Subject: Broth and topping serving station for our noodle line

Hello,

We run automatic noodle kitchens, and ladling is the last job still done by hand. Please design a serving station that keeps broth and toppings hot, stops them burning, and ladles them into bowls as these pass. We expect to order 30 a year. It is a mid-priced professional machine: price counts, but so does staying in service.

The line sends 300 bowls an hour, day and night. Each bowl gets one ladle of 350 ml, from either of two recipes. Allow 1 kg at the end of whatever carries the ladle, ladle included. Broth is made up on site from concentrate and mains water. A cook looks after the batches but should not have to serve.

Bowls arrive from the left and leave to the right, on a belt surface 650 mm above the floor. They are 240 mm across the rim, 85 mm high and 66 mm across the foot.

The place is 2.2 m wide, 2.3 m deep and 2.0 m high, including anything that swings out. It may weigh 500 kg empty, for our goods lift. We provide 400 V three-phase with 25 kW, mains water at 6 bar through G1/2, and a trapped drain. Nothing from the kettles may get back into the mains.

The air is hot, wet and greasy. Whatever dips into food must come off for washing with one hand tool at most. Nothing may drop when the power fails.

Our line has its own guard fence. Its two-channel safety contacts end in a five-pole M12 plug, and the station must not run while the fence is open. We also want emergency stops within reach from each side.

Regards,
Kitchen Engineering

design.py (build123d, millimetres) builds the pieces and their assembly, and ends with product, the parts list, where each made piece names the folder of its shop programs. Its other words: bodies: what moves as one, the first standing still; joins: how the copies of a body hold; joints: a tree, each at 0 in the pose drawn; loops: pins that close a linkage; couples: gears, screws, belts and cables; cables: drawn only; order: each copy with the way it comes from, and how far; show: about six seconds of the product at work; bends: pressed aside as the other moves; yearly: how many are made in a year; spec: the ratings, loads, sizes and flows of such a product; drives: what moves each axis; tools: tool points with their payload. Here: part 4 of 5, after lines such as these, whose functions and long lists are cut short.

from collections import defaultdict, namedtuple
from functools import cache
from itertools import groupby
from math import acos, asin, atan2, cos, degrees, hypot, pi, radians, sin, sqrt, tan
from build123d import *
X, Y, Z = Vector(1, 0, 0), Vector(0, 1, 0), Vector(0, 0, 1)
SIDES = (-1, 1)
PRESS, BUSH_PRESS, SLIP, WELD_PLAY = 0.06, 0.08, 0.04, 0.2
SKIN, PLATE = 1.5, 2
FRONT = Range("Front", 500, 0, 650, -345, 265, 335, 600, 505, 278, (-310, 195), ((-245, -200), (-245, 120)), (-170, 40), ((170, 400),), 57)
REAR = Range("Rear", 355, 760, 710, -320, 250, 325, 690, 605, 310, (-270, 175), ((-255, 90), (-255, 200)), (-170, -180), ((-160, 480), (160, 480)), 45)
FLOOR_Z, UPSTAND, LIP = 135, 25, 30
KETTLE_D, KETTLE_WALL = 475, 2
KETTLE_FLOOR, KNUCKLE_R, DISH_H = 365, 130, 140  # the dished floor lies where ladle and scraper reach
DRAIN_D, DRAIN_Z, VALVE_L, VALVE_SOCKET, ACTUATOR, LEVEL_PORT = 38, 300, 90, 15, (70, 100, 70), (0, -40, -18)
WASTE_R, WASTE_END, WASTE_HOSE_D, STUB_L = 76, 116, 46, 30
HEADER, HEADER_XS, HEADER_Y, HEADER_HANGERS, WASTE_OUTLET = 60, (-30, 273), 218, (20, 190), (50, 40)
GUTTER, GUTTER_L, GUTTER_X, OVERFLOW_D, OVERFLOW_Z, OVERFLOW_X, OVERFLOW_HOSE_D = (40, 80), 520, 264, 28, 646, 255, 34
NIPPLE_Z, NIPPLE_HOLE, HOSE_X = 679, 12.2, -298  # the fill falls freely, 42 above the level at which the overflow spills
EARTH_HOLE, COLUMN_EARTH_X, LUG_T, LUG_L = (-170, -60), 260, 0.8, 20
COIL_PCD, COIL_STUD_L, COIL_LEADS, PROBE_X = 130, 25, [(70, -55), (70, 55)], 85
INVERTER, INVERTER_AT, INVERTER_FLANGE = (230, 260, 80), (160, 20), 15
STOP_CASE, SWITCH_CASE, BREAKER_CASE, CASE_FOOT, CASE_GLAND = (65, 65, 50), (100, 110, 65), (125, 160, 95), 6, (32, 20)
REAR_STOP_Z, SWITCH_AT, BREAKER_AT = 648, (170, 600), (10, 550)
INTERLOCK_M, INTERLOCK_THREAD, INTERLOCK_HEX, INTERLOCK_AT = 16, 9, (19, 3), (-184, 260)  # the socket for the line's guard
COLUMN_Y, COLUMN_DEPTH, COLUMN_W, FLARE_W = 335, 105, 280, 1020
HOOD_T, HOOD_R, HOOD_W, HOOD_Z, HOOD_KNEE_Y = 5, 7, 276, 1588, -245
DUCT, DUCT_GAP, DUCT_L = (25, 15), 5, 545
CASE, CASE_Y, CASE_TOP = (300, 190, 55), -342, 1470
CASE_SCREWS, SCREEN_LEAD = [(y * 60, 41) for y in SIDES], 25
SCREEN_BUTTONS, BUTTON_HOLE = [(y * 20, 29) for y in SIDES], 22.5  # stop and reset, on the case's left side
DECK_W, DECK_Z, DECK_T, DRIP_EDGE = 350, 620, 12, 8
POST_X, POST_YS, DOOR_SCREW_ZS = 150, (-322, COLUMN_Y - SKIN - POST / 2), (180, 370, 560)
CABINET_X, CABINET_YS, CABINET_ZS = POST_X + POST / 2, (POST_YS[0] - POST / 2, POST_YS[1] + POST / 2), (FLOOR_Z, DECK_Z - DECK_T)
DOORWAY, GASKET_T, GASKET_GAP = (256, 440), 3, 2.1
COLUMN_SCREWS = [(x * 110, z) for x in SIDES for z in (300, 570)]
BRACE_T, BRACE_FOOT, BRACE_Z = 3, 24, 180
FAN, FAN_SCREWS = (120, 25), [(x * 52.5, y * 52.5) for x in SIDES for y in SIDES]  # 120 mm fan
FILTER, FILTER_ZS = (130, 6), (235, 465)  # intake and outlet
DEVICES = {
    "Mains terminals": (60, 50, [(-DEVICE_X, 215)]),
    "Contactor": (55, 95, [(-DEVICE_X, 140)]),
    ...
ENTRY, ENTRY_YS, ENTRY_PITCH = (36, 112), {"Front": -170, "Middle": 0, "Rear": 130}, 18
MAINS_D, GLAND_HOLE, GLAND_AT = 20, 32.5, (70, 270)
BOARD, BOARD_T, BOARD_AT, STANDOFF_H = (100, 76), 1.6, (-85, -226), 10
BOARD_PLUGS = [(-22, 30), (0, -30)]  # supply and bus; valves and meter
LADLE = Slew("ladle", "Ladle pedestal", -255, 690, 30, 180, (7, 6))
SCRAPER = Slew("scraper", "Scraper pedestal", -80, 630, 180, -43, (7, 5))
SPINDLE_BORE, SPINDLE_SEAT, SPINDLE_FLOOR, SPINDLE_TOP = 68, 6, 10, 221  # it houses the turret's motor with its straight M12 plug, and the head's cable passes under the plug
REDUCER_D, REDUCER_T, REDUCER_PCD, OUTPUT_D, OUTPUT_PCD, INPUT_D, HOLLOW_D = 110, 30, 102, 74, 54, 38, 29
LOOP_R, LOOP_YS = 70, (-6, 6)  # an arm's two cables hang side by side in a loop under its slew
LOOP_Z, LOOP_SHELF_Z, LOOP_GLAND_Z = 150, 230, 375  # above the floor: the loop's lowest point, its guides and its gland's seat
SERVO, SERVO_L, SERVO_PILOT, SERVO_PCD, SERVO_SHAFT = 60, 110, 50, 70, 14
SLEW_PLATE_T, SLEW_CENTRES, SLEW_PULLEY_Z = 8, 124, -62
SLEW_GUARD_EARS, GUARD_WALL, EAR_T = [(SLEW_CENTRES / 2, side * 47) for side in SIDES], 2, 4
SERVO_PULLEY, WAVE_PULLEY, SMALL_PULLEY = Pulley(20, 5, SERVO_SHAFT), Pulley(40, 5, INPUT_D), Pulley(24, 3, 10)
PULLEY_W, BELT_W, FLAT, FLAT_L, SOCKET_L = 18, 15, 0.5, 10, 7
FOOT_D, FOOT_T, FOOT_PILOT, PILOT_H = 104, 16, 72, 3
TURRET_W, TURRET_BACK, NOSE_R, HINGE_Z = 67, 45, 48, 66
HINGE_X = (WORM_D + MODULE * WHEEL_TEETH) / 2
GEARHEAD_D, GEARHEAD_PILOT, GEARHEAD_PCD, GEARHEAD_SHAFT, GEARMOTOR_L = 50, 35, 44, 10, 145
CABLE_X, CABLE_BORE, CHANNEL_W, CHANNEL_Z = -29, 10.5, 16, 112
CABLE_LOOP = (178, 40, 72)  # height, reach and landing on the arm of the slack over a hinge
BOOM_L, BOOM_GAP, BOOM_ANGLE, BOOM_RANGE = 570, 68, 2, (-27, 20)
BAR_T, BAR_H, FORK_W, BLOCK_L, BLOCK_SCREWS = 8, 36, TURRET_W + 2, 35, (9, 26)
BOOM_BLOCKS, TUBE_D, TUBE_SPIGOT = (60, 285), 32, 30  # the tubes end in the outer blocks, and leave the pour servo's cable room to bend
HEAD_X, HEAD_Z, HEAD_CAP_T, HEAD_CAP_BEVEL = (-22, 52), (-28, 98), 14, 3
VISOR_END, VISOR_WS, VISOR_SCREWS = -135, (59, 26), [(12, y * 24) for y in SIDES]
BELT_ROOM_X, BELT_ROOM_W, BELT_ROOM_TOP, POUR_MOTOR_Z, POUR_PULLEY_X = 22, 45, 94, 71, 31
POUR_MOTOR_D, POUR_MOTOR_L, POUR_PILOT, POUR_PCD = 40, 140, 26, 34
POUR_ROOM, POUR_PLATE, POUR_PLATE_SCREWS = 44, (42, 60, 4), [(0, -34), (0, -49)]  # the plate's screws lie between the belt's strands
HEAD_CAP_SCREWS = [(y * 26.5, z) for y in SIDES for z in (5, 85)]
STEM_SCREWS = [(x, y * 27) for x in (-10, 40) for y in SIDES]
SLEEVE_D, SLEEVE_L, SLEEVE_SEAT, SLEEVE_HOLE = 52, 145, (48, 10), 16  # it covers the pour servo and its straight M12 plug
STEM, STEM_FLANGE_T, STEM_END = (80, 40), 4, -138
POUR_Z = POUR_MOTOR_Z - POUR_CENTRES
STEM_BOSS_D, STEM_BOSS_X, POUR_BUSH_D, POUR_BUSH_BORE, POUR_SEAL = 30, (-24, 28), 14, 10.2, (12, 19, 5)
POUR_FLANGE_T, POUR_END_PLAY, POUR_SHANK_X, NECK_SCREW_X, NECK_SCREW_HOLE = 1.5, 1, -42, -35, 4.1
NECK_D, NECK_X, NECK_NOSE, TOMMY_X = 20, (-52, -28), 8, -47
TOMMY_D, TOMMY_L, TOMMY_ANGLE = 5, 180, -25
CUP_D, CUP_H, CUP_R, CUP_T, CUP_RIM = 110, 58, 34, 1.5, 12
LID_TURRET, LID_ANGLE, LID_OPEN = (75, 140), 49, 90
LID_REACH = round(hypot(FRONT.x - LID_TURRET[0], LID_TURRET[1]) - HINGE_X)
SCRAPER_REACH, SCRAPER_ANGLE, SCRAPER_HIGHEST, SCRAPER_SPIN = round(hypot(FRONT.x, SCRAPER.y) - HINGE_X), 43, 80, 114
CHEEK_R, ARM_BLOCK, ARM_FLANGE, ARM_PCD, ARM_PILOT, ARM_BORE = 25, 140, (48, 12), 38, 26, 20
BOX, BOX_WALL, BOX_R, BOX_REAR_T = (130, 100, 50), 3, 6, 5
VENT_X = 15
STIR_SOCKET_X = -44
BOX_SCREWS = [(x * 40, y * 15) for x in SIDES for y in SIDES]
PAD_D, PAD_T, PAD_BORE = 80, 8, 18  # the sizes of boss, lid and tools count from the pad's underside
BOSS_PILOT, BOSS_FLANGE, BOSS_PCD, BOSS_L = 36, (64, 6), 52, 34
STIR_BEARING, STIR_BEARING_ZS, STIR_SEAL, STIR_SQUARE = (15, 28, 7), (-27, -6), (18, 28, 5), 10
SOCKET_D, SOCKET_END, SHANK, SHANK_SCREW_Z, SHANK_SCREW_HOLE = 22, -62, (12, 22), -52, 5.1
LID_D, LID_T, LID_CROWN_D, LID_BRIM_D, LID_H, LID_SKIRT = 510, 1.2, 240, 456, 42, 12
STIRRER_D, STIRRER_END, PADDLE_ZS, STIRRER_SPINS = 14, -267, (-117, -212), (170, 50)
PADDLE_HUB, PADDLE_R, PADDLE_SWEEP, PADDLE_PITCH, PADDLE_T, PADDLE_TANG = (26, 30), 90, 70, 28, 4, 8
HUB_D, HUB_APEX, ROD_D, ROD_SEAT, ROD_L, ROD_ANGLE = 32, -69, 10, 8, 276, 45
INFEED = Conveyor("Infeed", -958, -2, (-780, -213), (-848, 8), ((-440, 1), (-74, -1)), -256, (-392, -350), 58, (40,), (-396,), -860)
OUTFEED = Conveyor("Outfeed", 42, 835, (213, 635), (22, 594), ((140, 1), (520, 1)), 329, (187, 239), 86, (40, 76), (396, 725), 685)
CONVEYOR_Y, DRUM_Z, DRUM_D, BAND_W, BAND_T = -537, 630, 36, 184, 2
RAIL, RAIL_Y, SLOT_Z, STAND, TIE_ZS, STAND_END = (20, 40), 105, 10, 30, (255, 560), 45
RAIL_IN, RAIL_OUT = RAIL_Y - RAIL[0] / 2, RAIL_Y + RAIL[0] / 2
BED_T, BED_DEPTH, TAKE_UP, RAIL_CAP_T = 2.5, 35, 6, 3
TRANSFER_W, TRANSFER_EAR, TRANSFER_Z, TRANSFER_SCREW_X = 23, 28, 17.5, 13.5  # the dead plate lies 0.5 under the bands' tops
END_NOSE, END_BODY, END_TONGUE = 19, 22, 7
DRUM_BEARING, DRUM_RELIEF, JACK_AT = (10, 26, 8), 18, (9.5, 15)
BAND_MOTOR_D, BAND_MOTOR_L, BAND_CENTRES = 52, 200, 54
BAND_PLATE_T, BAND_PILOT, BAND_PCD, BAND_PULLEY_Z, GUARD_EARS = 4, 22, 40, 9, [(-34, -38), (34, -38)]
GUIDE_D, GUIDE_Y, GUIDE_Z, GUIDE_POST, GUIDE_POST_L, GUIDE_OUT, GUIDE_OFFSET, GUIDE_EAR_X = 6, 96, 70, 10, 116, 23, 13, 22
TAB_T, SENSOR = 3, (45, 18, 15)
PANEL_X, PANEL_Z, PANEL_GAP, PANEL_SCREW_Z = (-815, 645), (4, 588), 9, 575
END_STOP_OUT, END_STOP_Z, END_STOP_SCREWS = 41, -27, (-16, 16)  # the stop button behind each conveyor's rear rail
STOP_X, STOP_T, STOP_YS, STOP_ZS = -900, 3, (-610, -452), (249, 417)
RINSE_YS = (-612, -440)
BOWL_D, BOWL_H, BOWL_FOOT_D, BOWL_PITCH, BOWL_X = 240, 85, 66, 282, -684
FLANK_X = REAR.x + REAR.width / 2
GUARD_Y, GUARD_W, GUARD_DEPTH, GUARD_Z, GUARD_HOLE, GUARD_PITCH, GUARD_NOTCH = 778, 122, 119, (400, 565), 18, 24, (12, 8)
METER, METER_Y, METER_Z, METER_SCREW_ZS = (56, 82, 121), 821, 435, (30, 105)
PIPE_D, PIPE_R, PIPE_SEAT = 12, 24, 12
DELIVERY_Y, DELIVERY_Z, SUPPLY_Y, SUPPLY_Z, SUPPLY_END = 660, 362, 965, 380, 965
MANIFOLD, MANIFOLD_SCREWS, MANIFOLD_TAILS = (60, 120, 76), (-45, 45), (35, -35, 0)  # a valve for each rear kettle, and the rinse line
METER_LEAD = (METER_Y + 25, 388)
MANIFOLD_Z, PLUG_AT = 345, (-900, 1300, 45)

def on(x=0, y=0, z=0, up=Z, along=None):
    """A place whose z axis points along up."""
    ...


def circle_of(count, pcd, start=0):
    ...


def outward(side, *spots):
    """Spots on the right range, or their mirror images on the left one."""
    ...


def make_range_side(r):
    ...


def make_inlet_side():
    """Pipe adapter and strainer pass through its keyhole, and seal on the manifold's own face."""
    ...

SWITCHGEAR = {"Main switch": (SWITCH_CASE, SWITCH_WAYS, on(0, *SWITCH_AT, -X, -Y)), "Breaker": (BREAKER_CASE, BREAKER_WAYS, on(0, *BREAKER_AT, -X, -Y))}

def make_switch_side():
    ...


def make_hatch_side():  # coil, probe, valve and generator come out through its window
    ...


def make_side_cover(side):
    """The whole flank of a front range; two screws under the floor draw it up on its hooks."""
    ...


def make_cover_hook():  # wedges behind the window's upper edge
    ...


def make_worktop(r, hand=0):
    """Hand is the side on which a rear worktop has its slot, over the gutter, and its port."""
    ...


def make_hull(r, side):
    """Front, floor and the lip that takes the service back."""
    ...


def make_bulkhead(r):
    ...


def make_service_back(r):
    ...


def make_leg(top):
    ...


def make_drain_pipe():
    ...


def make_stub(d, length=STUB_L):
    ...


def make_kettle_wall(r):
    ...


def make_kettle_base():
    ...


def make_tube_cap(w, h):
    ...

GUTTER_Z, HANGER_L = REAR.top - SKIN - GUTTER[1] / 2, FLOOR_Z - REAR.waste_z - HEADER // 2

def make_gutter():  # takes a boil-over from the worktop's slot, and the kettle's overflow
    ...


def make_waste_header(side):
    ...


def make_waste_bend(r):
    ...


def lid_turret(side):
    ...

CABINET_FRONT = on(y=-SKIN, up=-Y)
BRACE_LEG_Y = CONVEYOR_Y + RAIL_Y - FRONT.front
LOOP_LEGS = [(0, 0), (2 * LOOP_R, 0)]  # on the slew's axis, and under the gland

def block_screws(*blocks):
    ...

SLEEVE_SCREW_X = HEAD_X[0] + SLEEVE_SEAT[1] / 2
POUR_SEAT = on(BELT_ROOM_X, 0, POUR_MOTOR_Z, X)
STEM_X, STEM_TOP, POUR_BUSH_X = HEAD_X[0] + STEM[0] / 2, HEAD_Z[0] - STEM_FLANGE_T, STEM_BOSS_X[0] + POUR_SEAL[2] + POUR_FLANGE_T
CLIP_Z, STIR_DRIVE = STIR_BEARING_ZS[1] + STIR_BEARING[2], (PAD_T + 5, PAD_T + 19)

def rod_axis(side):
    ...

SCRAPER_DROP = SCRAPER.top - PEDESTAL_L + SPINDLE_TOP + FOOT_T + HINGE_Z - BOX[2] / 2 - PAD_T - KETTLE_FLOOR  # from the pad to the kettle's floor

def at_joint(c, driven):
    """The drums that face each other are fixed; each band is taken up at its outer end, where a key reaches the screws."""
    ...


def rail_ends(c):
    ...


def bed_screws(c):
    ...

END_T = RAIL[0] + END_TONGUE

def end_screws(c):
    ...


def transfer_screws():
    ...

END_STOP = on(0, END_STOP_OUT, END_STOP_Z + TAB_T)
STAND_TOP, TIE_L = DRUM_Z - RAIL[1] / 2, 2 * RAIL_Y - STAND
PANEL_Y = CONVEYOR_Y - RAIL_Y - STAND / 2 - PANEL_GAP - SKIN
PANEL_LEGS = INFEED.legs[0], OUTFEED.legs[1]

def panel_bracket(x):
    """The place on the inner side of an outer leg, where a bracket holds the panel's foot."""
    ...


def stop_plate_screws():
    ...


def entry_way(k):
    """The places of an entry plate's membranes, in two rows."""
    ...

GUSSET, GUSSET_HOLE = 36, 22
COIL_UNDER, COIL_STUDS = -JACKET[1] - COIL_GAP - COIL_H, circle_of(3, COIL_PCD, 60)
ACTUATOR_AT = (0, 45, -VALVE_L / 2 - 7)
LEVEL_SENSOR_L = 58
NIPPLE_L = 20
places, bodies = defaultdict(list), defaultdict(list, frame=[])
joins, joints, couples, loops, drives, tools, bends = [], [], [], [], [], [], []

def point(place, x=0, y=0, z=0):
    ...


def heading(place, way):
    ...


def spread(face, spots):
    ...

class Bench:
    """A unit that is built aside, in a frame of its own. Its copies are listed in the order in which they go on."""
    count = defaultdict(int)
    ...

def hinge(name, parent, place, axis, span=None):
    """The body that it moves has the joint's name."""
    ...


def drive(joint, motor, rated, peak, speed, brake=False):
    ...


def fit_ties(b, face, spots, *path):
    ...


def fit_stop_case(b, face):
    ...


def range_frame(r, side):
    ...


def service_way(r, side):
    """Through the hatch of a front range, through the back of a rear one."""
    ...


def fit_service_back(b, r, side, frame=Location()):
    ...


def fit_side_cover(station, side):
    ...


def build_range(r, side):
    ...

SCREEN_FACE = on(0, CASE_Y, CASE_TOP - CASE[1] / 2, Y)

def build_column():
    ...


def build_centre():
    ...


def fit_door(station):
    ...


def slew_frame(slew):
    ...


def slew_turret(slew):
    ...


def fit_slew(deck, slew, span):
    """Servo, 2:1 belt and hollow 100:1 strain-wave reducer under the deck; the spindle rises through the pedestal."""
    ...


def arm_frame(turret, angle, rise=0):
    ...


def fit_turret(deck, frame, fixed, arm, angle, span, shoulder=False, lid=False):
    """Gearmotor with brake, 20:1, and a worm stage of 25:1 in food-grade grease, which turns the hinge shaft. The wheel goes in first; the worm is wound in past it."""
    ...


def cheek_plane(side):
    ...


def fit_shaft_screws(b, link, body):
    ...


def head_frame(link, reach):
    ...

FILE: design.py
def fit_stirring_arm(station, link, arm, spin, reach, phase, lid):
    """Two cheeks, a tube and the head box, whose gearmotor turns a stirrer under a lid, or the scraper."""
    head, pad = head_frame(link, reach), Pos(Z=-PAD_T)
    shaft = Bench("stirrer spindle", head * pad, arm)
    boss = shaft.put("Spindle boss")
    rings = [shaft.bearing("Spindle bearing", Pos(Z=z), way, 25, None, spin, arm) for z, way in zip(STIR_BEARING_ZS, (-Z, Z))]
    joins.extend([outer, boss, "press"] for _, outer in rings)
    shaft.put("Steam seal", Pos(Z=-BOSS_L), -Z, 15, press=boss)
    spindle = shaft.put("Stirrer spindle", Rot(Z=phase), -Z, 60, spin, press=[inner for inner, _ in rings])
    shaft.put("E-clip", Pos(Z=CLIP_Z), -X, 25, spin, snap=spindle)

    tool = Bench("tool", head * pad * Rot(Z=phase), spin)
    if lid:
        stalk = tool.put("Stirrer shaft")
        for z in PADDLE_ZS:
            wing = Bench("paddle", tool.frame * Pos(Z=z), spin)
            hub = wing.put("Paddle hub")
            for side in SIDES:
                wing.put("Paddle", Rot(Z=90 - 90 * side) * Rot(X=PADDLE_PITCH), side * X, 15, weld=hub)
            tool.take(wing, -Z, z - STIRRER_END + 20)
            joins.append([hub, stalk, "weld"])  # all round at both ends, so that no broth gets in
    else:
        hub = tool.put("Scraper hub")
        for side, kind in zip(SIDES, ("Short", "Long")):
            leg, = tool.drive_in("Scraper rod", rod_axis(side) * Pos(Z=ROD_SEAT), weld=hub)
            floor, out = Rot(Z=90 - 90 * side) * Pos(Z=-SCRAPER_DROP), Vector(heading(rod_axis(side), Z))
            blade = tool.put(f"{kind} blade", floor, out, 20, weld=leg)
            wiper = tool.put(f"{kind} wiper", floor, out, 20, clamp=blade)
            bends.extend([wiper, f"Kettle base-{k}"] for k in (1, 2))

    beam = Bench("arm tube", link, arm)
    tube = beam.put("Lid arm tube" if lid else "Scraper arm tube", on(ARM_BLOCK, up=X))
    beam.put("Cross block", Pos(ARM_BLOCK), -X, press=tube)
    beam.drive_in("Arm cable seal", on(ARM_BLOCK, up=-X), press=tube)
    b, rear, front = Bench("head", head, arm), on(-BOX[0] / 2, 0, BOX[2] / 2, -X), on(BOX[0] / 2, 0, BOX[2] / 2, X)
    box = b.put("Head box")
    b.put("Box rear plate", rear, -X, weld=box)
    b.take(beam, -X, 20)
    b.drive_in("Cap screw M5x16", rear * Rot(Y=180), circle_of(4, ARM_PCD, 45), 150)
    motor = b.unit([("Stirrer gearmotor", Location()), ("Stirrer gearmotor hub", pad * Rot(Z=phase), spin)], X, 130)
    b.put("Box spacer", spread(front * Rot(Y=180), BOX_SCREWS), X, 140)
    b.put("Box front plate", front, X)
    b.drive_in("Button screw M4x10", front * Pos(Z=PLATE), BOX_SCREWS)
    b.drive_in("Vent plug", Pos(VENT_X, 0, BOX[2]))
    for piece in ("Heat pad", "Lid") if lid else ("Boss shim",):
        b.put(piece, pad, -Z)
    b.take(shaft, -Z, 90)
    b.drive_in("Cap screw M5x30", pad * on(z=-LID_T - BOSS_FLANGE[1], up=-Z), circle_of(4, BOSS_PCD, 45))
    b.take(tool, -Z, 40)
    b.drive_in("Button screw M5x20", pad * Rot(Z=phase) * on(SOCKET_D / 2 - FLAT, 0, SHANK_SCREW_Z, X), body=spin)  # drives the tool, and frees it for washing
    b.put("Cheek", head.inverse() * link * cheek_plane(1), Y)
    b.drive_in("Countersunk screw M5x20", head.inverse() * link * cheek_plane(1) * Pos(Z=BAR_T), block_screws(ARM_BLOCK))
    across, out = 20 * Vector(heading(link, Y)), 600 * Vector(heading(link, X))
    station.take(b, path=(across, out))
    station.steer("Cheek", link * cheek_plane(-1), -across, out, body=arm)
    station.drive_in("Countersunk screw M5x20", link * cheek_plane(-1) * Pos(Z=BAR_T), block_screws(ARM_BLOCK), body=arm)
    fit_shaft_screws(station, link, arm)
    hinge(spin, arm, head, Z)
    drive(spin, motor, 10, 14, 240)


LOWER_LINK, UPPER_LINK = arm_frame(slew_turret(LADLE), BOOM_ANGLE), arm_frame(slew_turret(LADLE), BOOM_ANGLE, BOOM_GAP)
LADLE_HEAD = LOWER_LINK * Pos(BOOM_L) * Rot(Y=BOOM_ANGLE)


def build_bar(link, body, side, driven):
    b = Bench("boom bar", link * cheek_plane(side), body)
    bar = b.put("Lower bar" if driven else "Upper bar")
    b.put("Pin bush", [Pos(BOOM_L)] + [Location()] * (not driven), -Z, 15, press=bar)
    return b


def build_link(link, body, driven):
    b = Bench("boom link", link, body)
    tube = b.put("Boom tube", on(BOOM_BLOCKS[0], up=X))
    for x, way in zip(BOOM_BLOCKS, (-X, X)):
        b.put("Cross block", Pos(x), way, press=tube)
    if not driven:
        b.drive_in("Edge bush", on(BOOM_BLOCKS[1] + BLOCK_L, up=X), press=tube)
    for side in SIDES[driven:]:
        b.take(build_bar(link, body, side, driven), side * Y, 20)
        b.drive_in("Countersunk screw M5x20", cheek_plane(side) * Pos(Z=BAR_T), block_screws(*BOOM_BLOCKS))
    return b


def build_ladle_head():
    """The pour servo lies in the head; a belt in the sealed stem turns the ladle's shaft. One thumb screw frees the ladle for washing."""
    level, axis, top = "ladle level", on(z=POUR_Z, up=X, along=Z), on(z=POUR_MOTOR_Z, up=X, along=-Z)
    stem = Bench("stem", LADLE_HEAD, level)
    tube = stem.put("Stem", Pos(STEM_X, 0, STEM_END))
    stem.put("Stem flange", Pos(Z=STEM_TOP), Z, weld=tube)
    boss = stem.put("Stem boss", axis, -X, 60, weld=tube)
    stem.put("Stem floor", Pos(STEM_X, 0, STEM_END), -Z, weld=tube)
    stem.put("Pour bush", axis, -X, 60, press=boss)
    stem.put("Pour seal", axis * Pos(Z=STEM_BOSS_X[0]), -X, 15, press=boss)
    low = stem.put("Small pulley", axis * Pos(Z=POUR_PULLEY_X), Z, 110, "pour")  # let down in the belt's loop, and hung there until the shaft is in
    belt = stem.belt("Pour belt", top * Pos(Z=POUR_PULLEY_X + PULLEY_W / 2))
    stem.put("Pour shaft", axis, -X, 80, "pour")
    stem.pulley_screw(SMALL_PULLEY, axis * Pos(Z=POUR_PULLEY_X), 100, "pour")
    ladle, cup_x = Bench("ladle", LADLE_HEAD, "pour"), NECK_X[0] - CUP_D / 2
    cup = ladle.put("Ladle cup", Pos(cup_x, 0, POUR_Z))
    neck = ladle.put("Ladle neck", axis, X, 15, weld=cup)
    ladle.drive_in("Tommy bar", axis * Rot(Z=TOMMY_ANGLE) * on(0, -TOMMY_L / 2, TOMMY_X, Y), travel=110, weld=neck)  # the ladle's handle
    power, face, plate = Bench("pour servo", LADLE_HEAD, level), top * Pos(Z=BELT_ROOM_X), POUR_SEAT * Pos(Z=POUR_PLATE[2])
    power.put("Pour plate", POUR_SEAT)
    motor = power.unit([("Pour servo", face), ("Pour servo shaft", face, "pour rotor")], -X)
    power.drive_in("Cap screw M3x12", plate, circle_of(4, POUR_PCD, 45))
    high = power.pulley("Pour pulley", SMALL_PULLEY, top * Pos(Z=POUR_PULLEY_X), X, "pour rotor")

    b = Bench("ladle head", LADLE_HEAD, level)
    b.put("Ladle head")
    b.take(power, X, 190)
    b.take(stem, X, 90)  # its belt slides over the servo's pulley, which has no flange on that side
    b.put("Cap screw M5x12", [on(x, y, STEM_TOP, -Z) for x, y in STEM_SCREWS], -Z, 20)
    b.drive_in("Washer M4", plate, POUR_PLATE_SCREWS, 40)
    b.drive_in("Cap screw M4x12", plate * Pos(Z=0.8), POUR_PLATE_SCREWS, 40)
    sleeve = b.put("Motor sleeve", on(HEAD_X[0], 0, POUR_MOTOR_Z, -X), -X, 120)
    b.drive_in("Sleeve cable seal", on(HEAD_X[0] - SLEEVE_L, 0, POUR_MOTOR_Z, -X), press=sleeve)
    b.drive_in("Set screw M4x6", on(SLEEVE_SCREW_X, (SLEEVE_SEAT[0] - SLIP) / 2 + 6, POUR_MOTOR_Z, Y))
    b.put("Head cap", on(HEAD_X[1], up=X), X)
    b.drive_in("Cap screw M4x16", on(HEAD_X[1] + HEAD_CAP_T - 4.5, up=X), HEAD_CAP_SCREWS)
    b.put("Head visor", Pos(Z=HEAD_Z[1]), Z)
    b.drive_in("Button screw M4x8", Pos(Z=HEAD_Z[1] + PLATE), VISOR_SCREWS)
    b.take(ladle, -X, 30)
    b.drive_in("Thumb screw", axis * on(NECK_D / 2 - FLAT, 0, NECK_SCREW_X, X), travel=20, body="pour")
    hinge(level, "ladle dip", LADLE_HEAD, -Y)
    hinge("pour", level, LADLE_HEAD * axis, Z, (0, 120))
    hinge("pour rotor", level, LADLE_HEAD * top, Z)
    couples.append({"follows": "pour rotor", "drive": "pour", "between": [high, low], "belt": belt})
    drive("pour", motor, 3, 5, 120, brake=True)
    tools.append({"on": cup, "at": point(LADLE_HEAD, cup_x, 0, POUR_Z - 15), "payload_kg": 1})
    return b


def fit_boom(station):
    """Two parallel links keep the head upright."""
    across, out = Vector(heading(LOWER_LINK, Y)), Vector(heading(LOWER_LINK, X))
    station.take(build_link(LOWER_LINK, "ladle dip", True), across, 20)
    station.take(build_bar(LOWER_LINK, "ladle dip", -1, True), -across, 20)
    station.drive_in("Countersunk screw M5x20", LOWER_LINK * cheek_plane(-1) * Pos(Z=BAR_T), block_screws(*BOOM_BLOCKS), body="ladle dip")
    fit_shaft_screws(station, LOWER_LINK, "ladle dip")
    station.take(build_link(UPPER_LINK, "upper link", False), Z, 60)
    station.take(build_ladle_head(), out, 190)
    for pin, body in ((UPPER_LINK, "ladle slew"), (UPPER_LINK * Pos(BOOM_L), "ladle level"), (LOWER_LINK * Pos(BOOM_L), "ladle level")):
        for side in SIDES:
            station.drive_in("Link pin", pin * on(y=side * TURRET_W / 2, up=side * Y), body=body)
    hinge("upper link", "ladle slew", UPPER_LINK, -Y)
    loops.append({"between": ["upper link", "ladle level"], "at": point(UPPER_LINK, BOOM_L), "axis": heading(UPPER_LINK, -Y)})


BELTS = Pos(0, CONVEYOR_Y, DRUM_Z)


def build_stand(x):
    """Two legs and two ties; the T-nuts slide in before the ties are screwed on."""
    frame, outer = Pos(x, CONVEYOR_Y), RAIL_Y + STAND / 2
    gussets = [on(0, -TIE_L / 2, z - STAND / 2, -Z, -X) for z in TIE_ZS] if x in PANEL_LEGS else []
    b = Bench("stand", frame)
    b.put("Stand leg", Pos(Y=-RAIL_Y))
    if x in PANEL_LEGS:
        b.put("T-nut", [frame.inverse() * panel_bracket(x) * Rot(Z=90), on(0, -outer, PANEL_SCREW_Z, -Y, Z)] + [g * on(z=GUSSET_HOLE, up=Y, along=Z) for g in gussets], Z, STAND_TOP)
    b.put("Stand tie", [on(z=z, up=Y) for z in TIE_ZS], Y)
    if gussets:
        b.put("T-nut", [g * on(y=GUSSET_HOLE, along=Y) for g in gussets], Y, TIE_L)
    b.put("Stand leg", Pos(Y=RAIL_Y), Y)
    if not gussets:
        b.put("T-nut", on(STAND / 2 * x / abs(x), RAIL_Y, BRACE_Z, X * x / abs(x), Z), -Z, BRACE_Z)
    if x == INFEED.legs[0]:
        b.put("T-nut", [on(-STAND / 2, RAIL_Y, z, -X, Z) for _, z in stop_plate_screws()], Z, STAND_TOP)
    for side in SIDES:
        b.put("Button screw M5x45", [on(0, side * outer, z, side * Y) for z in TIE_ZS], side * Y, 50)
    for gusset in gussets:
        b.put("Gusset", gusset, X)
        b.drive_in("Button screw M5x10", gusset * on(0, GUSSET_HOLE, 5), travel=50)
        b.drive_in("Button screw M5x10", gusset * on(0, 5, GUSSET_HOLE, Y), travel=50)
    b.put("Levelling foot", [Pos(Y=side * RAIL_Y) for side in SIDES], -Z)
    return b

def build_conveyor(c):
    name, length = c.name.lower(), c.drive - c.idle
    drum, idler, rotor = f"{name} belt", f"{name} idler", f"{name} motor"
    ends = {(x, side): on(x, side * RAIL_IN, 0, side * Y, way) for x, way in ((c.idle, X), (c.drive, -X)) for side in SIDES}
    screws, stop = end_screws(c), Pos(c.stop, RAIL_OUT)
    bases = {(x, side): on(x, side * RAIL_OUT, -SLOT_Z, side * ear * Z, ear * X) for x, ear in c.brackets for side in SIDES}
    rail_top = Pos(0, -RAIL_Y, RAIL[1] / 2)
    eyes = {-1: [rail_top * Pos(c.sensor)], 1: [Pos(x, RAIL_Y, RAIL[1] / 2) * Rot(Z=180) for x in c.watch]}
    stop_screws = [stop * on(x, 0, -SLOT_Z, Y) for x in END_STOP_SCREWS]
    b = Bench("conveyor", BELTS)
    bed = b.put(f"{c.name} bed")
    for side in SIDES:
        b.put("Clinch nut M5", [on(x, side * (RAIL_IN - BED_T), z, -side * Y) for x, z in bed_screws(c)], -side * Y, 10, press=bed)
        rail = Bench("rail", BELTS)
        rail.put(f"{c.name} rail", Pos(Y=side * RAIL_Y))
        nuts = [nut for x in (c.idle, c.drive) for nut in spread(ends[x, side] * Pos(Z=RAIL[0]), screws)]
        nuts += [bases[x, side] * on(GUIDE_EAR_X, up=Y) for x, _ in c.brackets] + eyes[side] + ([rail_top * Pos(x) for x in c.tabs] if side < 0 else stop_screws)
        rail.put("T-nut", nuts, X, length)
        rail.drive_in("Rail cap", on(rail_ends(c)[c is OUTFEED], side * RAIL_Y, 0, X if c is OUTFEED else -X))  # its pins locate it; the take-up screw bears on it
        b.take(rail, side * Y)
        b.put("Button screw M5x25", [on(x, side * RAIL_OUT, z, side * Y) for x, z in bed_screws(c)], side * Y)
    rollers = []
    for x, body, kind, way in ((c.idle, idler, "Idle", -X), (c.drive, drum, "Drive", X)):
        end, joint = Bench("drum", BELTS), at_joint(c, kind == "Drive")
        rollers.append(end.put(f"{kind} drum", on(x, up=Y), body=body))
        for side in SIDES:
            _, outer = end.bearing("Drum bearing", ends[x, side], side * Y, 65, rollers[-1], body, "frame")
            end.put(f"{c.name} joint block" if joint else f"{kind} end block", ends[x, side], side * Y, 65, press=outer)
            if not joint:
                end.drive_in("Take-up screw M5x25", ends[x, side] * on(END_BODY + TAKE_UP - 25, *JACK_AT, -X), travel=55)
        b.take(end, way, 90)
        for side in SIDES:
            bare = screws[2:] if (kind, side) == ("Drive", 1) else screws  # the motor's plate covers two
            if bare:
                b.drive_in("Button screw M5x12", ends[x, side] * Pos(Z=END_T), bare)
        hinge(body, "frame", BELTS * Pos(x), Y)
    band = b.belt(f"{c.name} band", on(c.idle, up=Y))

    plate = ends[c.drive, 1] * Pos(Z=END_T)
    face = plate * Pos(Y=-BAND_CENTRES) * Rot(Z=180)
    power = Bench("belt motor", BELTS)
    power.put("Belt motor plate", plate)
    motor = power.unit([("Belt gearmotor", face), ("Belt gearmotor shaft", face, rotor)], -Y)
    power.drive_in("Cap screw M4x12", face * Pos(Z=BAND_PLATE_T), circle_of(4, BAND_PCD, 45))
    low = power.pulley("Small pulley", SMALL_PULLEY, face * Pos(Z=BAND_PULLEY_Z), Y, rotor)
    b.take(power, Y, 220)
    b.drive_in("Button screw M5x16", plate * Pos(Z=BAND_PLATE_T), screws[:2])
    high = b.pulley("Small pulley", SMALL_PULLEY, plate * Rot(Z=180) * Pos(Z=BAND_PULLEY_Z), Y, drum)
    belt = b.belt("Drum belt", plate * Pos(Z=BAND_PULLEY_Z + PULLEY_W / 2) * Rot(Z=-90))
    b.put("Belt guard", plate * Pos(Z=BAND_PLATE_T), Y)
    b.drive_in("Button screw M4x8", plate * Pos(Z=BAND_PLATE_T + EAR_T), GUARD_EARS)
    hinge(rotor, "frame", BELTS * face, Z)
    couples.append({"follows": rotor, "drive": drum, "between": [low, high], "belt": belt})
    couples.append({"follows": idler, "drive": drum, "between": rollers, "belt": band})
    drive(drum, motor, 3, 5, 450)

    for x in c.legs:
        b.take(build_stand(x), -Z)
        b.drive_in("Button screw M5x55", Pos(x, 0, RAIL[1] / 2), [(0, side * RAIL_Y) for side in SIDES], 60)
    b.put("Bowl sensor", eyes[-1] + eyes[1], Z)
    b.put("Button screw M5x20", [eye * Pos(Z=SENSOR[2]) for eye in eyes[-1] + eyes[1]], Z)
    b.put("Stop bracket", stop, Y)
    b.put("Button screw M5x8", [screw * Pos(Z=TAB_T) for screw in stop_screws], Y)
    fit_stop_case(b, stop * END_STOP)
    b.put("Bowl flag", [rail_top * Pos(x) for x in c.tabs], Z)
    b.put("Button screw M5x8", [rail_top * Pos(x, 0, TAB_T) for x in c.tabs], Z)
    for side in SIDES:
        guide, y = Bench("guide", BELTS), side * (RAIL_OUT + GUIDE_OUT)
        wire = guide.put(f"{c.name} guide rod", on(c.guide[0], side * GUIDE_Y, GUIDE_Z, X))
        for x, _ in c.brackets:
            guide.drive_in("Guide arm", on(x + GUIDE_OFFSET, side * GUIDE_Y, GUIDE_Z, side * Y), weld=wire)
        for x, _ in c.brackets:
            guide.put("Cross clamp", Pos(x, y, GUIDE_Z), side * Y)
            guide.drive_in("Set screw M5x6", on(x + GUIDE_OFFSET + GUIDE_POST / 2 + 6, y, GUIDE_Z, X))
            b.put("Guide base", bases[x, side], side * Y)
            b.drive_in("Button screw M5x12", bases[x, side] * on(GUIDE_EAR_X, END_TONGUE, up=Y))
            b.put("Guide post", Pos(x, y, GUIDE_Z + 12 - GUIDE_POST_L), Z)
            b.drive_in("Set screw M5x6", on(x, y + side * (GUIDE_POST / 2 + 6), -SLOT_Z, side * Y))
        b.take(guide, Z)
        b.put("Set screw M5x6", [on(x - GUIDE_POST / 2 - 6, y, GUIDE_Z, -X) for x, _ in c.brackets], -X, 10)
    return b


RINSE_X, RINSE_Z = STOP_X - STOP_T / 2, STOP_ZS[0] - PIPE_D / 2


def fit_stop_plate(station):
    b = Bench("stop plate")
    plate = b.put("Stop plate")
    pipe = b.put("Rinse pipe", on(RINSE_X, RINSE_YS[0] - PIPE_SEAT, RINSE_Z, Y), -Z, weld=plate)
    b.put("Stop valve", on(RINSE_X, RINSE_YS[0] - PIPE_SEAT, RINSE_Z, -Y), -Y, 20, crimp=pipe)
    b.put("Hose tail", on(RINSE_X, RINSE_YS[1] + PIPE_SEAT, RINSE_Z, Y), Y, 20, crimp=pipe)
    station.take(b, -X)
    station.put("Button screw M5x8", [on(INFEED.legs[0] - STAND / 2 - STOP_T, y, z, -X) for y, z in stop_plate_screws()], -X)


def fit_front_panel(station):
    b, faces, tops = Bench("front panel"), [panel_bracket(x) for x in PANEL_LEGS], [(x, PANEL_SCREW_Z) for x in PANEL_LEGS]
    panel = b.put("Front panel", Pos(Y=PANEL_Y))
    b.put("Panel bracket", faces, Y, weld=panel)
    b.put("Panel boss", [on(x, PANEL_Y + SKIN, z, Y) for x, z in tops], Y, weld=panel)
    station.take(b, -Y, 60)
    station.drive_in("Button screw M5x16", on(y=PANEL_Y, up=-Y), tops)
    for face in faces:
        station.drive_in("Button screw M5x8", face * Pos(Z=PLATE))


def build_station():
    """Screws on moving links go in with threadlocker; the deck on the cabinet, the flanges on the deck, the covers and the ladle's stem are bedded in food-grade sealant."""
    deck = Bench("deck")
    deck.put("Deck", Pos(Z=DECK_Z))
    fit_slew(deck, LADLE, (-30, 210))
    fit_slew(deck, SCRAPER, (-200 - SCRAPER.angle, 20 - SCRAPER.angle))
    for side, hand in zip(SIDES, ("left", "right")):
        fit_turret(deck, lid_turret(side), "frame", f"{hand} lid", LID_ANGLE, (0, LID_OPEN), lid=True)
    fit_turret(deck, slew_turret(SCRAPER), "scraper slew", "scraper lift", SCRAPER_ANGLE, (0, SCRAPER_HIGHEST))
    fit_turret(deck, slew_turret(LADLE), "ladle slew", "ladle dip", BOOM_ANGLE, BOOM_RANGE, shoulder=True)

    b = Bench("station")
    b.take(build_centre())
    b.take(build_column(), Y, 700)
    fit_ties(b, Pos(Y=COLUMN_Y) * CABINET_FRONT, COLUMN_SCREWS, -20 * Y)
    b.take(deck, Z, 265)
    for side in SIDES:
        b.steer("Countersunk screw M8x20", [Pos(side * POST_X, y, DECK_Z) for y in POST_YS], 30 * Z, side * 500 * X)
    fit_door(b)
    fit_boom(b)
    for side, hand, spin in zip(SIDES, ("left", "right"), STIRRER_SPINS):
        fit_stirring_arm(b, arm_frame(lid_turret(side), LID_ANGLE), f"{hand} lid", f"{hand} stirrer", LID_REACH, spin, lid=True)
    fit_stirring_arm(b, arm_frame(slew_turret(SCRAPER), SCRAPER_ANGLE), "scraper lift", "scraper spin", SCRAPER_REACH, SCRAPER_SPIN, lid=False)
    for r in (FRONT, REAR):
        for side in SIDES:
            b.take(build_range(r, side), side * X if r is FRONT else Y, 700)
            fit_ties(b, range_frame(r, side) * Pos(Z=FLOOR_Z + SKIN), outward(side, *r.ties), 170 * Z, service_way(r, side))
            if r is FRONT:
                fit_side_cover(b, side)
            else:
                fit_service_back(b, r, side, range_frame(r, side))
    for c, side in ((OUTFEED, 1), (INFEED, -1)):
        corner = Pos(side * (OUTFEED.legs[0] + STAND / 2), FRONT.front, BRACE_Z) * Rot(Y=90 - 90 * side)
        b.take(build_conveyor(c), -Y if c is OUTFEED else -X, 400)
        b.put("Brace", corner, side * X, 20)
        b.drive_in("Button screw M5x8", corner * on(BRACE_T, BRACE_LEG_Y, 0, X), travel=20)
        b.drive_in("Button screw M6x12", corner * on(BRACE_FOOT, -BRACE_T, 0, -Y), travel=20)
    joint = BELTS * Pos((INFEED.drive + OUTFEED.idle) / 2, 0, TRANSFER_Z)
    b.steer("Transfer plate", joint, 12 * Z, -300 * Y)
    b.drive_in("Button screw M4x8", joint * Pos(Z=PLATE), transfer_screws())
    fit_stop_plate(b)
    fit_front_panel(b)
    for k in range(6):
        x = BOWL_X + k * BOWL_PITCH
        c, path = (INFEED, [60 * Z]) if x < INFEED.drive else (OUTFEED, [2 * Z, 900 * X])
        b.steer("Bowl", Pos(x, CONVEYOR_Y, DRUM_Z + DRUM_D / 2 + BAND_T), *path, rests=f"{c.name} band-1")
    b.put("Mains plug", on(*PLUG_AT, -X), Z)
    return b


station = build_station()

# ---------------------------------------------------------------- Cables and hoses
cables, entry_ways = [], defaultdict(dict)
HOSE_LANE, POWER_LANE, EARTH_LANE, SIGNAL_LANE = 84, 85, 103, 116  # heights under the floors


def run(*corners, body="frame", place=Location(), radius=None):
    return [(body, Vector(point(place, *corner)), radius) for corner in corners]


def cable(d, corners, finish="black rubber"):
    """Straight runs whose corners are rounded to 3.3 diameters, or to a radius of their own."""
    ways = [(b - a).normalized() for (_, a, _), (_, b, _) in zip(corners, corners[1:])]
    through = []
    for (body, corner, radius), before, after in zip(corners, ways[:1] + ways, ways + ways[-1:]):
        cut = (radius or 3.3 * d) * tan(radians(before.get_angle(after)) / 2)
        stations = ((corner - before * cut, before), (corner + after * cut, after)) if cut > 1 else ((corner, after),)
        through += [[body, [round(v, 2) for v in at], [round(v, 4) for v in way]] for at, way in stations]
    cables.append({"d": d, "finish": finish, "through": [station for station, _ in groupby(through)]})


def terminal(name, level, u=0, v=0, k=0):
    """From a plug on top of a device straight up to a level."""
    _, height, spots = DEVICES[name]
    x, y = spots[k][0] + u, spots[k][1] + v
    return run((x, y, FLOOR_Z + PLATE + height), (x, y, level))


def way_out(d, start, plate, k, lane):
    """On from a terminal, over to a membrane of an entry plate and down through it to a lane."""
    entry_ways[plate][k] = d
    (x, y), level = entry_way(k), start[-1][1].Z
    return start + run((x, y, level), (x, y, lane), place=Pos(Y=ENTRY_YS[plate]))


def up_into(start, place, spot, body="frame"):
    """On from a terminal to below a spot, then up to it."""
    x, y, _ = point(place, *spot)
    return start + run((x, y, start[-1][1].Z)) + run(spot, body=body, place=place)


def to_lug(place):
    """From the earth wires' lane into the barrel of a lug."""
    return run((0, -LUG_L - 55, EARTH_LANE), (0, -LUG_L - 20, FLOOR_Z - 3.2), (0, -LUG_L, FLOOR_Z - 3.2), place=place)


def coiled(xs, r=12.5, step=17):
    """The corners of a spiral lead along the x axis: it stretches as a joint opens."""
    return [(x, r * sin(k * pi / 2), r * cos(k * pi / 2)) for k, x in enumerate(range(*xs, step))]


def wire_mains():
    """Plug, main switch, breaker, and under the rear range to the cabinet's gland."""
    flank = range_frame(REAR, -1) * Pos(-REAR.width / 2)
    switch, breaker = [[point(flank * face, x, -case[1] / 2 - CASE_GLAND[1], z) for x, z in ways] for case, ways, face in SWITCHGEAR.values()]
    cable(MAINS_D, run(PLUG_AT, (switch[0][0], *PLUG_AT[1:]), (*switch[0][:2], PLUG_AT[2]), switch[0]))
    cable(MAINS_D, run(switch[1], (*switch[1][:2], 370), (*breaker[0][:2], 370), breaker[0]))
    cable(MAINS_D, run(breaker[1], (*breaker[1][:2], 102), (-420, 560, 102), (-120, 430, 55), (*GLAND_AT, 55), (*GLAND_AT, 290)) + terminal("Mains terminals", 290, -10, 15)[::-1])
    cable(4.5, terminal("Mains terminals", 265, 20, -5) + terminal("Earth bar", 265, 25, 8)[::-1], "green rubber")


def wire_cabinet():
    for d, level, first, second in (
            (10, 275, ("Mains terminals", 18, -20), ("Contactor", 18, 12)), (7, 330, ("Mains terminals", 0, -20), ("Control supply", 0, 15)),
            (7, 300, ("Contactor", 22, -15), ("Drive supply", 8, 20)), (5, 290, ("Control supply", -20, -15), ("Safety relay", -20, 0)),
            (5, 305, ("Control supply", -8, -15), ("Motion controller", -8, 22)), (4, 345, ("Safety relay", 8, 0), ("Contactor", 8, -20)),
            (4, 270, ("Safety relay", 22, 0), ("Motion controller", 22, 25)), (7, 312, ("Drive supply", 20, 30), ("Motor driver", -22, -22, 1)),
            (5, 294, ("Motion controller", 24, -25), ("Servo drive", -10, -12, 0))):
        cable(d, terminal(first[0], level, *first[1:]) + terminal(second[0], level, *second[1:])[::-1])
    chain = [("Servo drive", k) for k in range(4)] + [("Motor driver", k) for k in range(2)]
    for n, ((first, i), (second, k)) in enumerate(zip(chain, chain[1:])):
        for d, u in ((6, 16 + 8 * (n % 2)), (5, 7 * (n % 2))):  # 48 V bus; field bus with safe torque off
            cable(d, terminal(first, 292, u, 0, i) + terminal(second, 292, u, 0, k)[::-1])
    plugs = [run((BOARD_AT[0] + x, BOARD_AT[1] + y, FLOOR_Z + STANDOFF_H + BOARD_T), (BOARD_AT[0] + x, BOARD_AT[1] + y, 245)) for x, y in BOARD_PLUGS]
    cable(5, terminal("Motion controller", 245, -22, -12) + plugs[0][::-1])
    valves = (FLANK_X - 15, DELIVERY_Y - 25)
    cable(7, way_out(7, plugs[1], "Front", 1, SIGNAL_LANE) + run(
        (40, -180, SIGNAL_LANE), (40, 400, SIGNAL_LANE), (300, 470, SIGNAL_LANE), (500, 470, SIGNAL_LANE), (*valves, SIGNAL_LANE), (*valves, MANIFOLD_Z - MANIFOLD[2] / 2)))
    x, (y, z), meter = FLANK_X - MANIFOLD[0] / 2, METER_LEAD, FLANK_X + GUARD_W + 14
    cable(4, run((meter, y, METER_Z), (meter, y, z), (x, y, z), (x, y, MANIFOLD_Z), (x, DELIVERY_Y + MANIFOLD[1] / 2, MANIFOLD_Z)), "light grey rubber")
    fan = (-FAN[0] / 2 + 15, CABINET_YS[0] - SKIN - GASKET_GAP + FAN[1], FILTER_ZS[0] + FAN[0] / 2 - 8)
    cable(3.5, terminal("Control supply", fan[2], 20, -15) + run((fan[0], fan[1] + 40, fan[2]), fan))
    column = COLUMN_Y + COLUMN_DEPTH / 2
    cable(4.5, way_out(4.5, terminal("Earth bar", 255, 15, 8), "Rear", 11, EARTH_LANE) + to_lug(Pos(COLUMN_EARTH_X, column)), "green rubber")
    duct, socket = HOOD_Z - HOOD_T - DUCT[1] / 2, CASE_TOP - CASE[1] / 2 + SCREEN_LEAD
    cable(8, way_out(8, terminal("Motion controller", 255, 24, 10), "Front", 10, POWER_LANE) + run(
        (-40, -40, POWER_LANE), (-40, 300, POWER_LANE), (0, column, POWER_LANE), (0, column, duct), (0, HOOD_KNEE_Y + 5, duct), (0, HOOD_KNEE_Y + 5, socket),
        (0, CASE_Y + CASE[2] - PLATE, socket)))
    for y, z in SCREEN_BUTTONS:  # to the terminals on the touchscreen's side, and on in its cable
        cable(3.5, run((PLATE + 30 - CASE[0] / 2, y, z), (-112, y, z), place=SCREEN_FACE))


def wire_kettles():
    top, plug_x, actuator = FLOOR_Z + SKIN + INVERTER[2], INVERTER_AT[0] - INVERTER[0] / 2, DRAIN_Z + ACTUATOR_AT[2]
    for k, (r, side) in enumerate((r, side) for r in (FRONT, REAR) for side in SIDES):
        def inside(*corners):
            return run(*[(side * x, y, z) for x, y, z in corners], place=range_frame(r, side))

        def between_legs(y, lane):
            return run((side * ENTRY_PITCH / 2, y, lane)) if r is REAR else []

        x, y = r.feed
        plug_y = max(y, -70)
        for d, start, plate, lane, dy, via in ((14, terminal("Contactor", 290, -22, 14 * k - 21), "Rear", POWER_LANE, 6, 560),
                                               (5, terminal("Motion controller", 240, 10, 8 * k - 24), "Middle", SIGNAL_LANE, -9, 545)):
            cable(d, way_out(d, start, plate, k, lane) + between_legs(via, lane)
                  + inside((x, y + dy, lane), (x, y + dy, 185), (-40, plug_y + dy, 185), (plug_x, plug_y + dy, 185)))
        cable(4.5, way_out(4.5, terminal("Earth bar", 215, 10 * k - 25, 5 * k - 10), "Rear", 6 + k, EARTH_LANE) + between_legs(610, EARTH_LANE)
              + to_lug(range_frame(r, side) * Pos(*outward(side, EARTH_HOLE)[0])), "green rubber")
        for d, spot, z in (*[(6, lead, 0) for lead in COIL_LEADS], (3, (PROBE_X, 0), -10)):
            cable(d, inside((*spot, top), (*spot, KETTLE_FLOOR + COIL_UNDER + z)))
        cable(5, inside((plug_x + 20, 110, top), (plug_x + 20, 110, actuator), (ACTUATOR[0] / 2, 110, actuator)))
        tip, level = LEVEL_PORT[1] - LEVEL_SENSOR_L, DRAIN_Z + LEVEL_PORT[2] - 5
        cable(4, inside((0, tip, level), (0, tip - 20, level), (-55, tip - 20, level), (-55, 80, level), (-ACTUATOR[0] / 2, 80, level)))
        for n, (fan_x, fan_z) in enumerate(r.fans):
            corner, lead_y, lead_z = (fan_x + FAN[0] / 2 - 15, r.back - SKIN - FAN[1]), 140, fan_z - FAN[0] / 2 + 8
            cable(3.5, inside((220 + 15 * n, lead_y, top), (220 + 15 * n, lead_y, 295), (corner[0], corner[1] - 15, 295), (corner[0], corner[1] - 15, lead_z), (*corner, lead_z)))
        if r is REAR:
            cable(4.5, way_out(4.5, terminal("Safety relay", 300, 15 * side, 6), "Middle", 2 + k, SIGNAL_LANE) + between_legs(575, SIGNAL_LANE) + inside(
                (x + 11, y - 4, SIGNAL_LANE), (x + 11, y - 4, 215), (-235, -100, 215), (-235, 150, 215), (-235, 150, REAR_STOP_Z), (-235, 285, REAR_STOP_Z), (0, 285, REAR_STOP_Z),
                (0, r.rear + 3, REAR_STOP_Z)))
        if r is REAR and side < 0:
            cable(4.5, way_out(4.5, terminal("Safety relay", 280, 0, 6), "Middle", 6, SIGNAL_LANE) + run((-60, 40, SIGNAL_LANE), (-15, 440, SIGNAL_LANE), (-15, 610, SIGNAL_LANE))
                  + inside((x - 11, INTERLOCK_AT[0], SIGNAL_LANE), (x - 11, *INTERLOCK_AT), (r.width / 2 - INTERLOCK_THREAD, *INTERLOCK_AT)))


def lay_hoses():  # each hose is pushed over its tails and held by clamps; it is drawn to their tips
    *valves, rinse = [(FLANK_X - SKIN - MANIFOLD[0] * 3 / 4, DELIVERY_Y + y) for y in MANIFOLD_TAILS]
    tail_z, stub = MANIFOLD_Z - MANIFOLD[2] / 2 - 18, HEADER / 2 - PLATE + STUB_L
    for side, tail in zip(SIDES[::-1], valves):
        rear, inlet = range_frame(REAR, side), REAR.y + HEADER_Y - stub
        cable(12, run((*tail, tail_z), (*tail, HOSE_LANE), (300, tail[1], HOSE_LANE)) + run(
            (side * HOSE_X, 0, HOSE_LANE), (side * HOSE_X, 0, NIPPLE_Z), (side * (-KETTLE_D / 2 - NIPPLE_L), 0, NIPPLE_Z), place=rear), "white rubber")
        cable(WASTE_HOSE_D, run((side * REAR.x, REAR.y + WASTE_END, REAR.waste_z), (side * REAR.x, inlet, REAR.waste_z)), "dark grey rubber")
        cable(WASTE_HOSE_D, run(*[(side * FRONT.x, y, r.waste_z) for y, r in ((WASTE_END, FRONT), (WASTE_END + 40, FRONT), (inlet - 40, REAR), (inlet, REAR))]), "dark grey rubber")
        cable(OVERFLOW_HOSE_D, run((side * GUTTER_X, 0, GUTTER_Z - GUTTER[1] / 2 + PLATE - STUB_L), (side * GUTTER_X, 0, 500), (side * OVERFLOW_X, HEADER_Y, 350),
                                   (side * OVERFLOW_X, HEADER_Y, REAR.waste_z + stub), place=rear), "dark grey rubber")
    x, y = rinse
    cable(12, run((x, y, tail_z), (x, y, HOSE_LANE), (-720, y, HOSE_LANE), (RINSE_X, 200, HOSE_LANE), (RINSE_X, -350, HOSE_LANE),
                  (RINSE_X, -350, RINSE_Z), (RINSE_X, RINSE_YS[1] + PIPE_SEAT + NIPPLE_L, RINSE_Z)), "white rubber")


def into_arm(turret, fixed, arm, angle, reach):
    """Up the turret's bore, in a loop over its nose and through the arm's tube to the stirrer's motor. The loop is 255 long; the lowered arm takes 221."""
    link, (top, out, landing) = arm_frame(turret, angle), CABLE_LOOP
    return (run((CABLE_X, 0, 0), (CABLE_X, 0, top), (out, 0, top), body=fixed, place=turret)
            + run((landing, 0, 0), (ARM_BLOCK + 20, 0, 0), (reach + STIR_SOCKET_X - SOCKET_L, 0, 0), body=arm, place=link))


def twist_loop(start, slew, k):
    """On from a terminal, down through the gland, round the loop and up the slew's axis. The gland is the last hold on the frame:
    from there to the motor's plug or the turret's seal the cable twists freely, loose in both bushes and in the guide tube."""
    place, gland = Pos(Y=slew.y + LOOP_YS[k]), LOOP_LEGS[1]
    return start + run((*gland, start[-1][1].Z), place=place) + run(*[(*leg, LOOP_Z) for leg in LOOP_LEGS[::-1]], place=place, radius=LOOP_R) + run((0, 0, LOOP_SHELF_Z), place=place)


def wire_arms():
    motor_end = -FOOT_T - PILOT_H - GEARMOTOR_L - SOCKET_L
    for side, hand in zip(SIDES, ("left", "right")):
        turret, level = lid_turret(side), 380 + 20 * side
        cable(7, up_into(terminal("Motor driver", level, -8, -18 + 10 * side, 1), turret, (0, 0, motor_end)))
        cable(5, up_into(terminal("Motor driver", level + 10, -22, 12 + 10 * side, 1), turret, (CABLE_X, 0, motor_end))
              + into_arm(turret, "frame", f"{hand} lid", LID_ANGLE, LID_REACH), "light blue rubber")
    through_spindle, high, low = {}, LOOP_GLAND_Z + 42, LOOP_GLAND_Z + 32
    for slew, servo, lift, head in ((LADLE, 0, ("Servo drive", high, -22, 0, 1), ("Servo drive", low, -22, 0, 2)),
                                    (SCRAPER, 3, ("Motor driver", high, -22, -25), ("Motor driver", low, -10, -25))):
        turret, body, floor = slew_turret(slew), f"{slew.name} slew", SPINDLE_SEAT + SPINDLE_FLOOR - SPINDLE_TOP - FOOT_T
        inlet = (SLEW_CENTRES, -SERVO / 2 - 8, SERVO_L - REDUCER_T - 13)
        plug = (inlet[0], inlet[1] - 30, inlet[2])
        riser = (SLEW_CENTRES / 2, *plug[1:])
        cable(7, up_into(terminal("Servo drive", 370 - 20 * servo, -22, 12, servo), slew_frame(slew), riser) + run(plug, inlet, place=slew_frame(slew)))
        cable(slew.leads[0], twist_loop(terminal(*lift), slew, 0) + run((0, 0, motor_end), body=body, place=turret))
        through_spindle[slew] = twist_loop(terminal(*head), slew, 1) + run((-7.5, 0, floor + 5), (CABLE_X, 0, floor + 46), body=body, place=turret, radius=45)
    cable(SCRAPER.leads[1], through_spindle[SCRAPER] + into_arm(slew_turret(SCRAPER), "scraper slew", "scraper lift", SCRAPER_ANGLE, SCRAPER_REACH), "light blue rubber")
    cable(LADLE.leads[1], through_spindle[LADLE] + run((CABLE_X, 0, HINGE_Z + BOOM_GAP), (HINGE_X, 0, HINGE_Z + BOOM_GAP), body="ladle slew", place=slew_turret(LADLE))
          + run((BOOM_BLOCKS[0] - 5, 0, 0), *coiled((BOOM_BLOCKS[0] + 20, BOOM_BLOCKS[1])), (BOOM_BLOCKS[1] + 25, 0, 0), body="upper link", place=UPPER_LINK)
          + run((HEAD_X[0] - SLEEVE_L - 15, 0, POUR_MOTOR_Z), (BELT_ROOM_X - POUR_MOTOR_L - SOCKET_L, 0, POUR_MOTOR_Z), body="ladle level", place=LADLE_HEAD), "light blue rubber")


def wire_conveyors():
    motor_y, motor_z, under_rail, eye = CONVEYOR_Y - 55, DRUM_Z - BAND_CENTRES, STAND_TOP - 11, DRUM_Z + RAIL[1] / 2 + SENSOR[2] / 2
    ways = iter(range(4, 10))
    for k, (c, side) in enumerate(zip((INFEED, OUTFEED), SIDES)):
        x = 15 * side + 15
        cable(7, way_out(7, terminal("Motor driver", 280 + 5 * side, -22, 12 + 8 * side), "Middle", 8 + k, POWER_LANE) + run(
            (x + 25 * side, -150, POWER_LANE), (x + 55 * side, motor_y, POWER_LANE), (x + 55 * side, motor_y, motor_z + 10), (c.drive - BAND_MOTOR_D / 2 + 3, motor_y, motor_z + 10)))
        for x, rail in ((c.sensor, -1), *[(x, 1) for x in c.watch]):
            way, back = next(ways), CONVEYOR_Y + rail * (RAIL_Y + SENSOR[1] / 2)
            y, z, riser = back + rail * 13, under_rail - 2 * way, side * (OUTFEED.legs[0] - STAND + way)
            up = [(riser, y, SIGNAL_LANE), (riser, y, z), (x + 14, y, z)] if rail > 0 else [(x + 14, y + 70, SIGNAL_LANE), (x + 14, y + 70, under_rail), (x + 14, y, under_rail)]
            cable(3.5, way_out(3.5, terminal("Motion controller", 232, 24, 4 * way - 38), "Front", way, SIGNAL_LANE) + run(
                (30 * side, -300, SIGNAL_LANE), (30 * side, up[0][1], SIGNAL_LANE), *up, (x + 14, y, eye), (x + 14, back, eye)), "light grey rubber")
    for c, side, way, level in ((INFEED, -1, 2, 285), (OUTFEED, 1, 3, 278)):  # the stop buttons
        (x, y, z), riser = point(BELTS * Pos(c.stop, RAIL_OUT) * END_STOP, z=3), side * (OUTFEED.legs[0] - STAND)
        cable(4.5, way_out(4.5, terminal("Safety relay", level, 6 * side, -6), "Front", way, EARTH_LANE) + run(
            (side * ENTRY_PITCH / 2, y, EARTH_LANE), (riser, y, EARTH_LANE), (riser, y, under_rail - 20), (x, y, under_rail - 20), (x, y, z)))


wire_mains()
wire_cabinet()
wire_kettles()
lay_hoses()
wire_arms()
wire_conveyors()

PARK = 90  # paddles and scraper lie across their arms when they pass a kettle's rim
OVER_KETTLE = round(degrees(atan2(-SCRAPER.y, FRONT.x)) - SCRAPER.angle, 1)
DRUM_TURN = 450
LID_UP, LADLE_IN_KETTLE, LADLE_OVER_BOWL, LADLE_TO_FRONT, LADLE_RAISED = LID_OPEN - LID_ANGLE, -27, 35.5, 90, 14
PARKED = {"left stirrer": PARK - STIRRER_SPINS[0], "right stirrer": PARK - STIRRER_SPINS[1], "scraper spin": PARK - SCRAPER_SPIN}

LIDS_UP, LIDS_DOWN = [{"left lid": angle, "right lid": angle} for angle in (LID_UP, -LID_ANGLE)]
SCRAPER_UP = {"scraper lift": SCRAPER_HIGHEST - SCRAPER_ANGLE}
INTERLOCKS = {  # where the controller brings the other axes before one runs through its range; the scraper is lowered only over an open kettle
    "left lid": {**PARKED, "ladle slew": LADLE_TO_FRONT},
    "ladle dip": {**PARKED, **LIDS_UP, "ladle slew": LADLE_IN_KETTLE},
    "ladle slew": {**PARKED, **SCRAPER_UP, "scraper slew": -90 - SCRAPER.angle, **LIDS_UP, "ladle dip": LADLE_RAISED},
    "scraper slew": {**PARKED, **SCRAPER_UP, "ladle slew": LADLE_TO_FRONT, **LIDS_DOWN},
    "scraper spin": {**PARKED, **LIDS_UP, "scraper slew": OVER_KETTLE, "scraper lift": -SCRAPER_ANGLE},
    "pour": {"ladle dip": LADLE_RAISED, "ladle slew": LADLE_OVER_BOWL},
}
joints = [{**joint, "after": INTERLOCKS[joint["name"]]} if joint["name"] in INTERLOCKS else joint for joint in joints]
show = [
    {"move": {**LIDS_UP, **PARKED}, "seconds": 1},
    {"move": {"ladle slew": LADLE_IN_KETTLE, "scraper slew": OVER_KETTLE, "scraper lift": -8}, "seconds": 0.7},
    {"move": {"ladle dip": BOOM_RANGE[0] - BOOM_ANGLE, "scraper lift": -SCRAPER_ANGLE}, "seconds": 1},
    {"move": {"ladle dip": 0, "scraper spin": PARK - SCRAPER_SPIN + 180}, "seconds": 1},
    {"move": {"ladle slew": -4, "ladle dip": LADLE_RAISED, "scraper lift": -8}, "seconds": 0.7},
    {"move": {"ladle slew": LADLE_OVER_BOWL, "scraper slew": 0, "scraper lift": 0}, "seconds": 0.7},
    {"move": {"pour": 115, **LIDS_DOWN}, "seconds": 1.4},
    {"move": {"pour": 0, "left stirrer": PARK - STIRRER_SPINS[0] + 180, "right stirrer": PARK - STIRRER_SPINS[1] + 180, "infeed belt": DRUM_TURN,
              "outfeed belt": DRUM_TURN}, "seconds": 1},
]

if __name__ == "__main__":
    assembly = Compound(children=[
        *[at * make_range_side(FRONT) for at in places["Front side"]],  # Front side
        *[at * make_range_side(REAR) for at in places["Rear side"]],  # Rear side
        *[at * make_inlet_side() for at in places["Inlet side"]],  # Inlet side
        *[at * make_switch_side() for at in places["Switch side"]],  # Switch side
        *[at * make_hatch_side() for at in places["Hatch side"]],  # Hatch side
        *[at * make_side_cover(-1) for at in places["Side cover left"]],  # Side cover left
        *[at * make_side_cover(1) for at in places["Side cover right"]],  # Side cover right
        *[at * make_cover_hook() for at in places["Cover hook"]],  # Cover hook
        *[at * make_worktop(FRONT) for at in places["Front worktop"]],  # Front worktop
        *[at * make_worktop(REAR, -1) for at in places["Rear worktop left"]],  # Rear worktop left
        *[at * make_worktop(REAR, 1) for at in places["Rear worktop right"]],  # Rear worktop right
        *[at * make_hull(FRONT, -1) for at in places["Front hull left"]],  # Front hull left
        *[at * make_hull(FRONT, 1) for at in places["Front hull right"]],  # Front hull right
        *[at * make_hull(REAR, -1) for at in places["Rear hull left"]],  # Rear hull left
        *[at * make_hull(REAR, 1) for at in places["Rear hull right"]],  # Rear hull right
        *[at * make_bulkhead(FRONT) for at in places["Front bulkhead"]],  # Front bulkhead
        *[at * make_bulkhead(REAR) for at in places["Rear bulkhead"]],  # Rear bulkhead
        *[at * make_service_back(FRONT) for at in places["Front service back"]],  # Front service back
        *[at * make_service_back(REAR) for at in places["Rear service back"]],  # Rear service back
        *[at * make_leg(FRONT.top - SKIN) for at in places["Front leg"]],  # Front leg
        *[at * make_leg(REAR.top - SKIN) for at in places["Rear leg"]],  # Rear leg
        *[at * make_leg(FLOOR_Z) for at in places["Column leg"]],  # Column leg
        *[at * make_drain_pipe() for at in places["Drain pipe"]],  # Drain pipe
        *[at * make_waste_bend(FRONT) for at in places["Front waste bend"]],  # Front waste bend
        *[at * make_waste_bend(REAR) for at in places["Rear waste bend"]],  # Rear waste bend
        *[at * make_waste_header(-1) for at in places["Waste header left"]],  # Waste header left
        *[at * make_waste_header(1) for at in places["Waste header right"]],  # Waste header right
        *[at * make_tube_cap(HEADER, HEADER) for at in places["Header cap"]],  # Header cap
        *[at * make_stub(DRAIN_D) for at in places["Waste stub"]],  # Waste stub
        *[at * make_stub(*WASTE_OUTLET) for at in places["Waste outlet"]],  # Waste outlet
        *[at * make_stub(OVERFLOW_D) for at in places["Overflow stub"]],  # Overflow stub
        *[at * make_gutter() for at in places["Gutter"]],  # Gutter
        *[at * make_tube_cap(*GUTTER) for at in places["Gutter cap"]],  # Gutter cap
        *[at * make_kettle_wall(FRONT) for at in places["Front kettle wall"]],  # Front kettle wall
        *[at * make_kettle_wall(REAR) for at in places["Rear kettle wall"]],  # Rear kettle wall
        *[at * make_kettle_base() for at in places["Kettle base"]],  # Kettle base
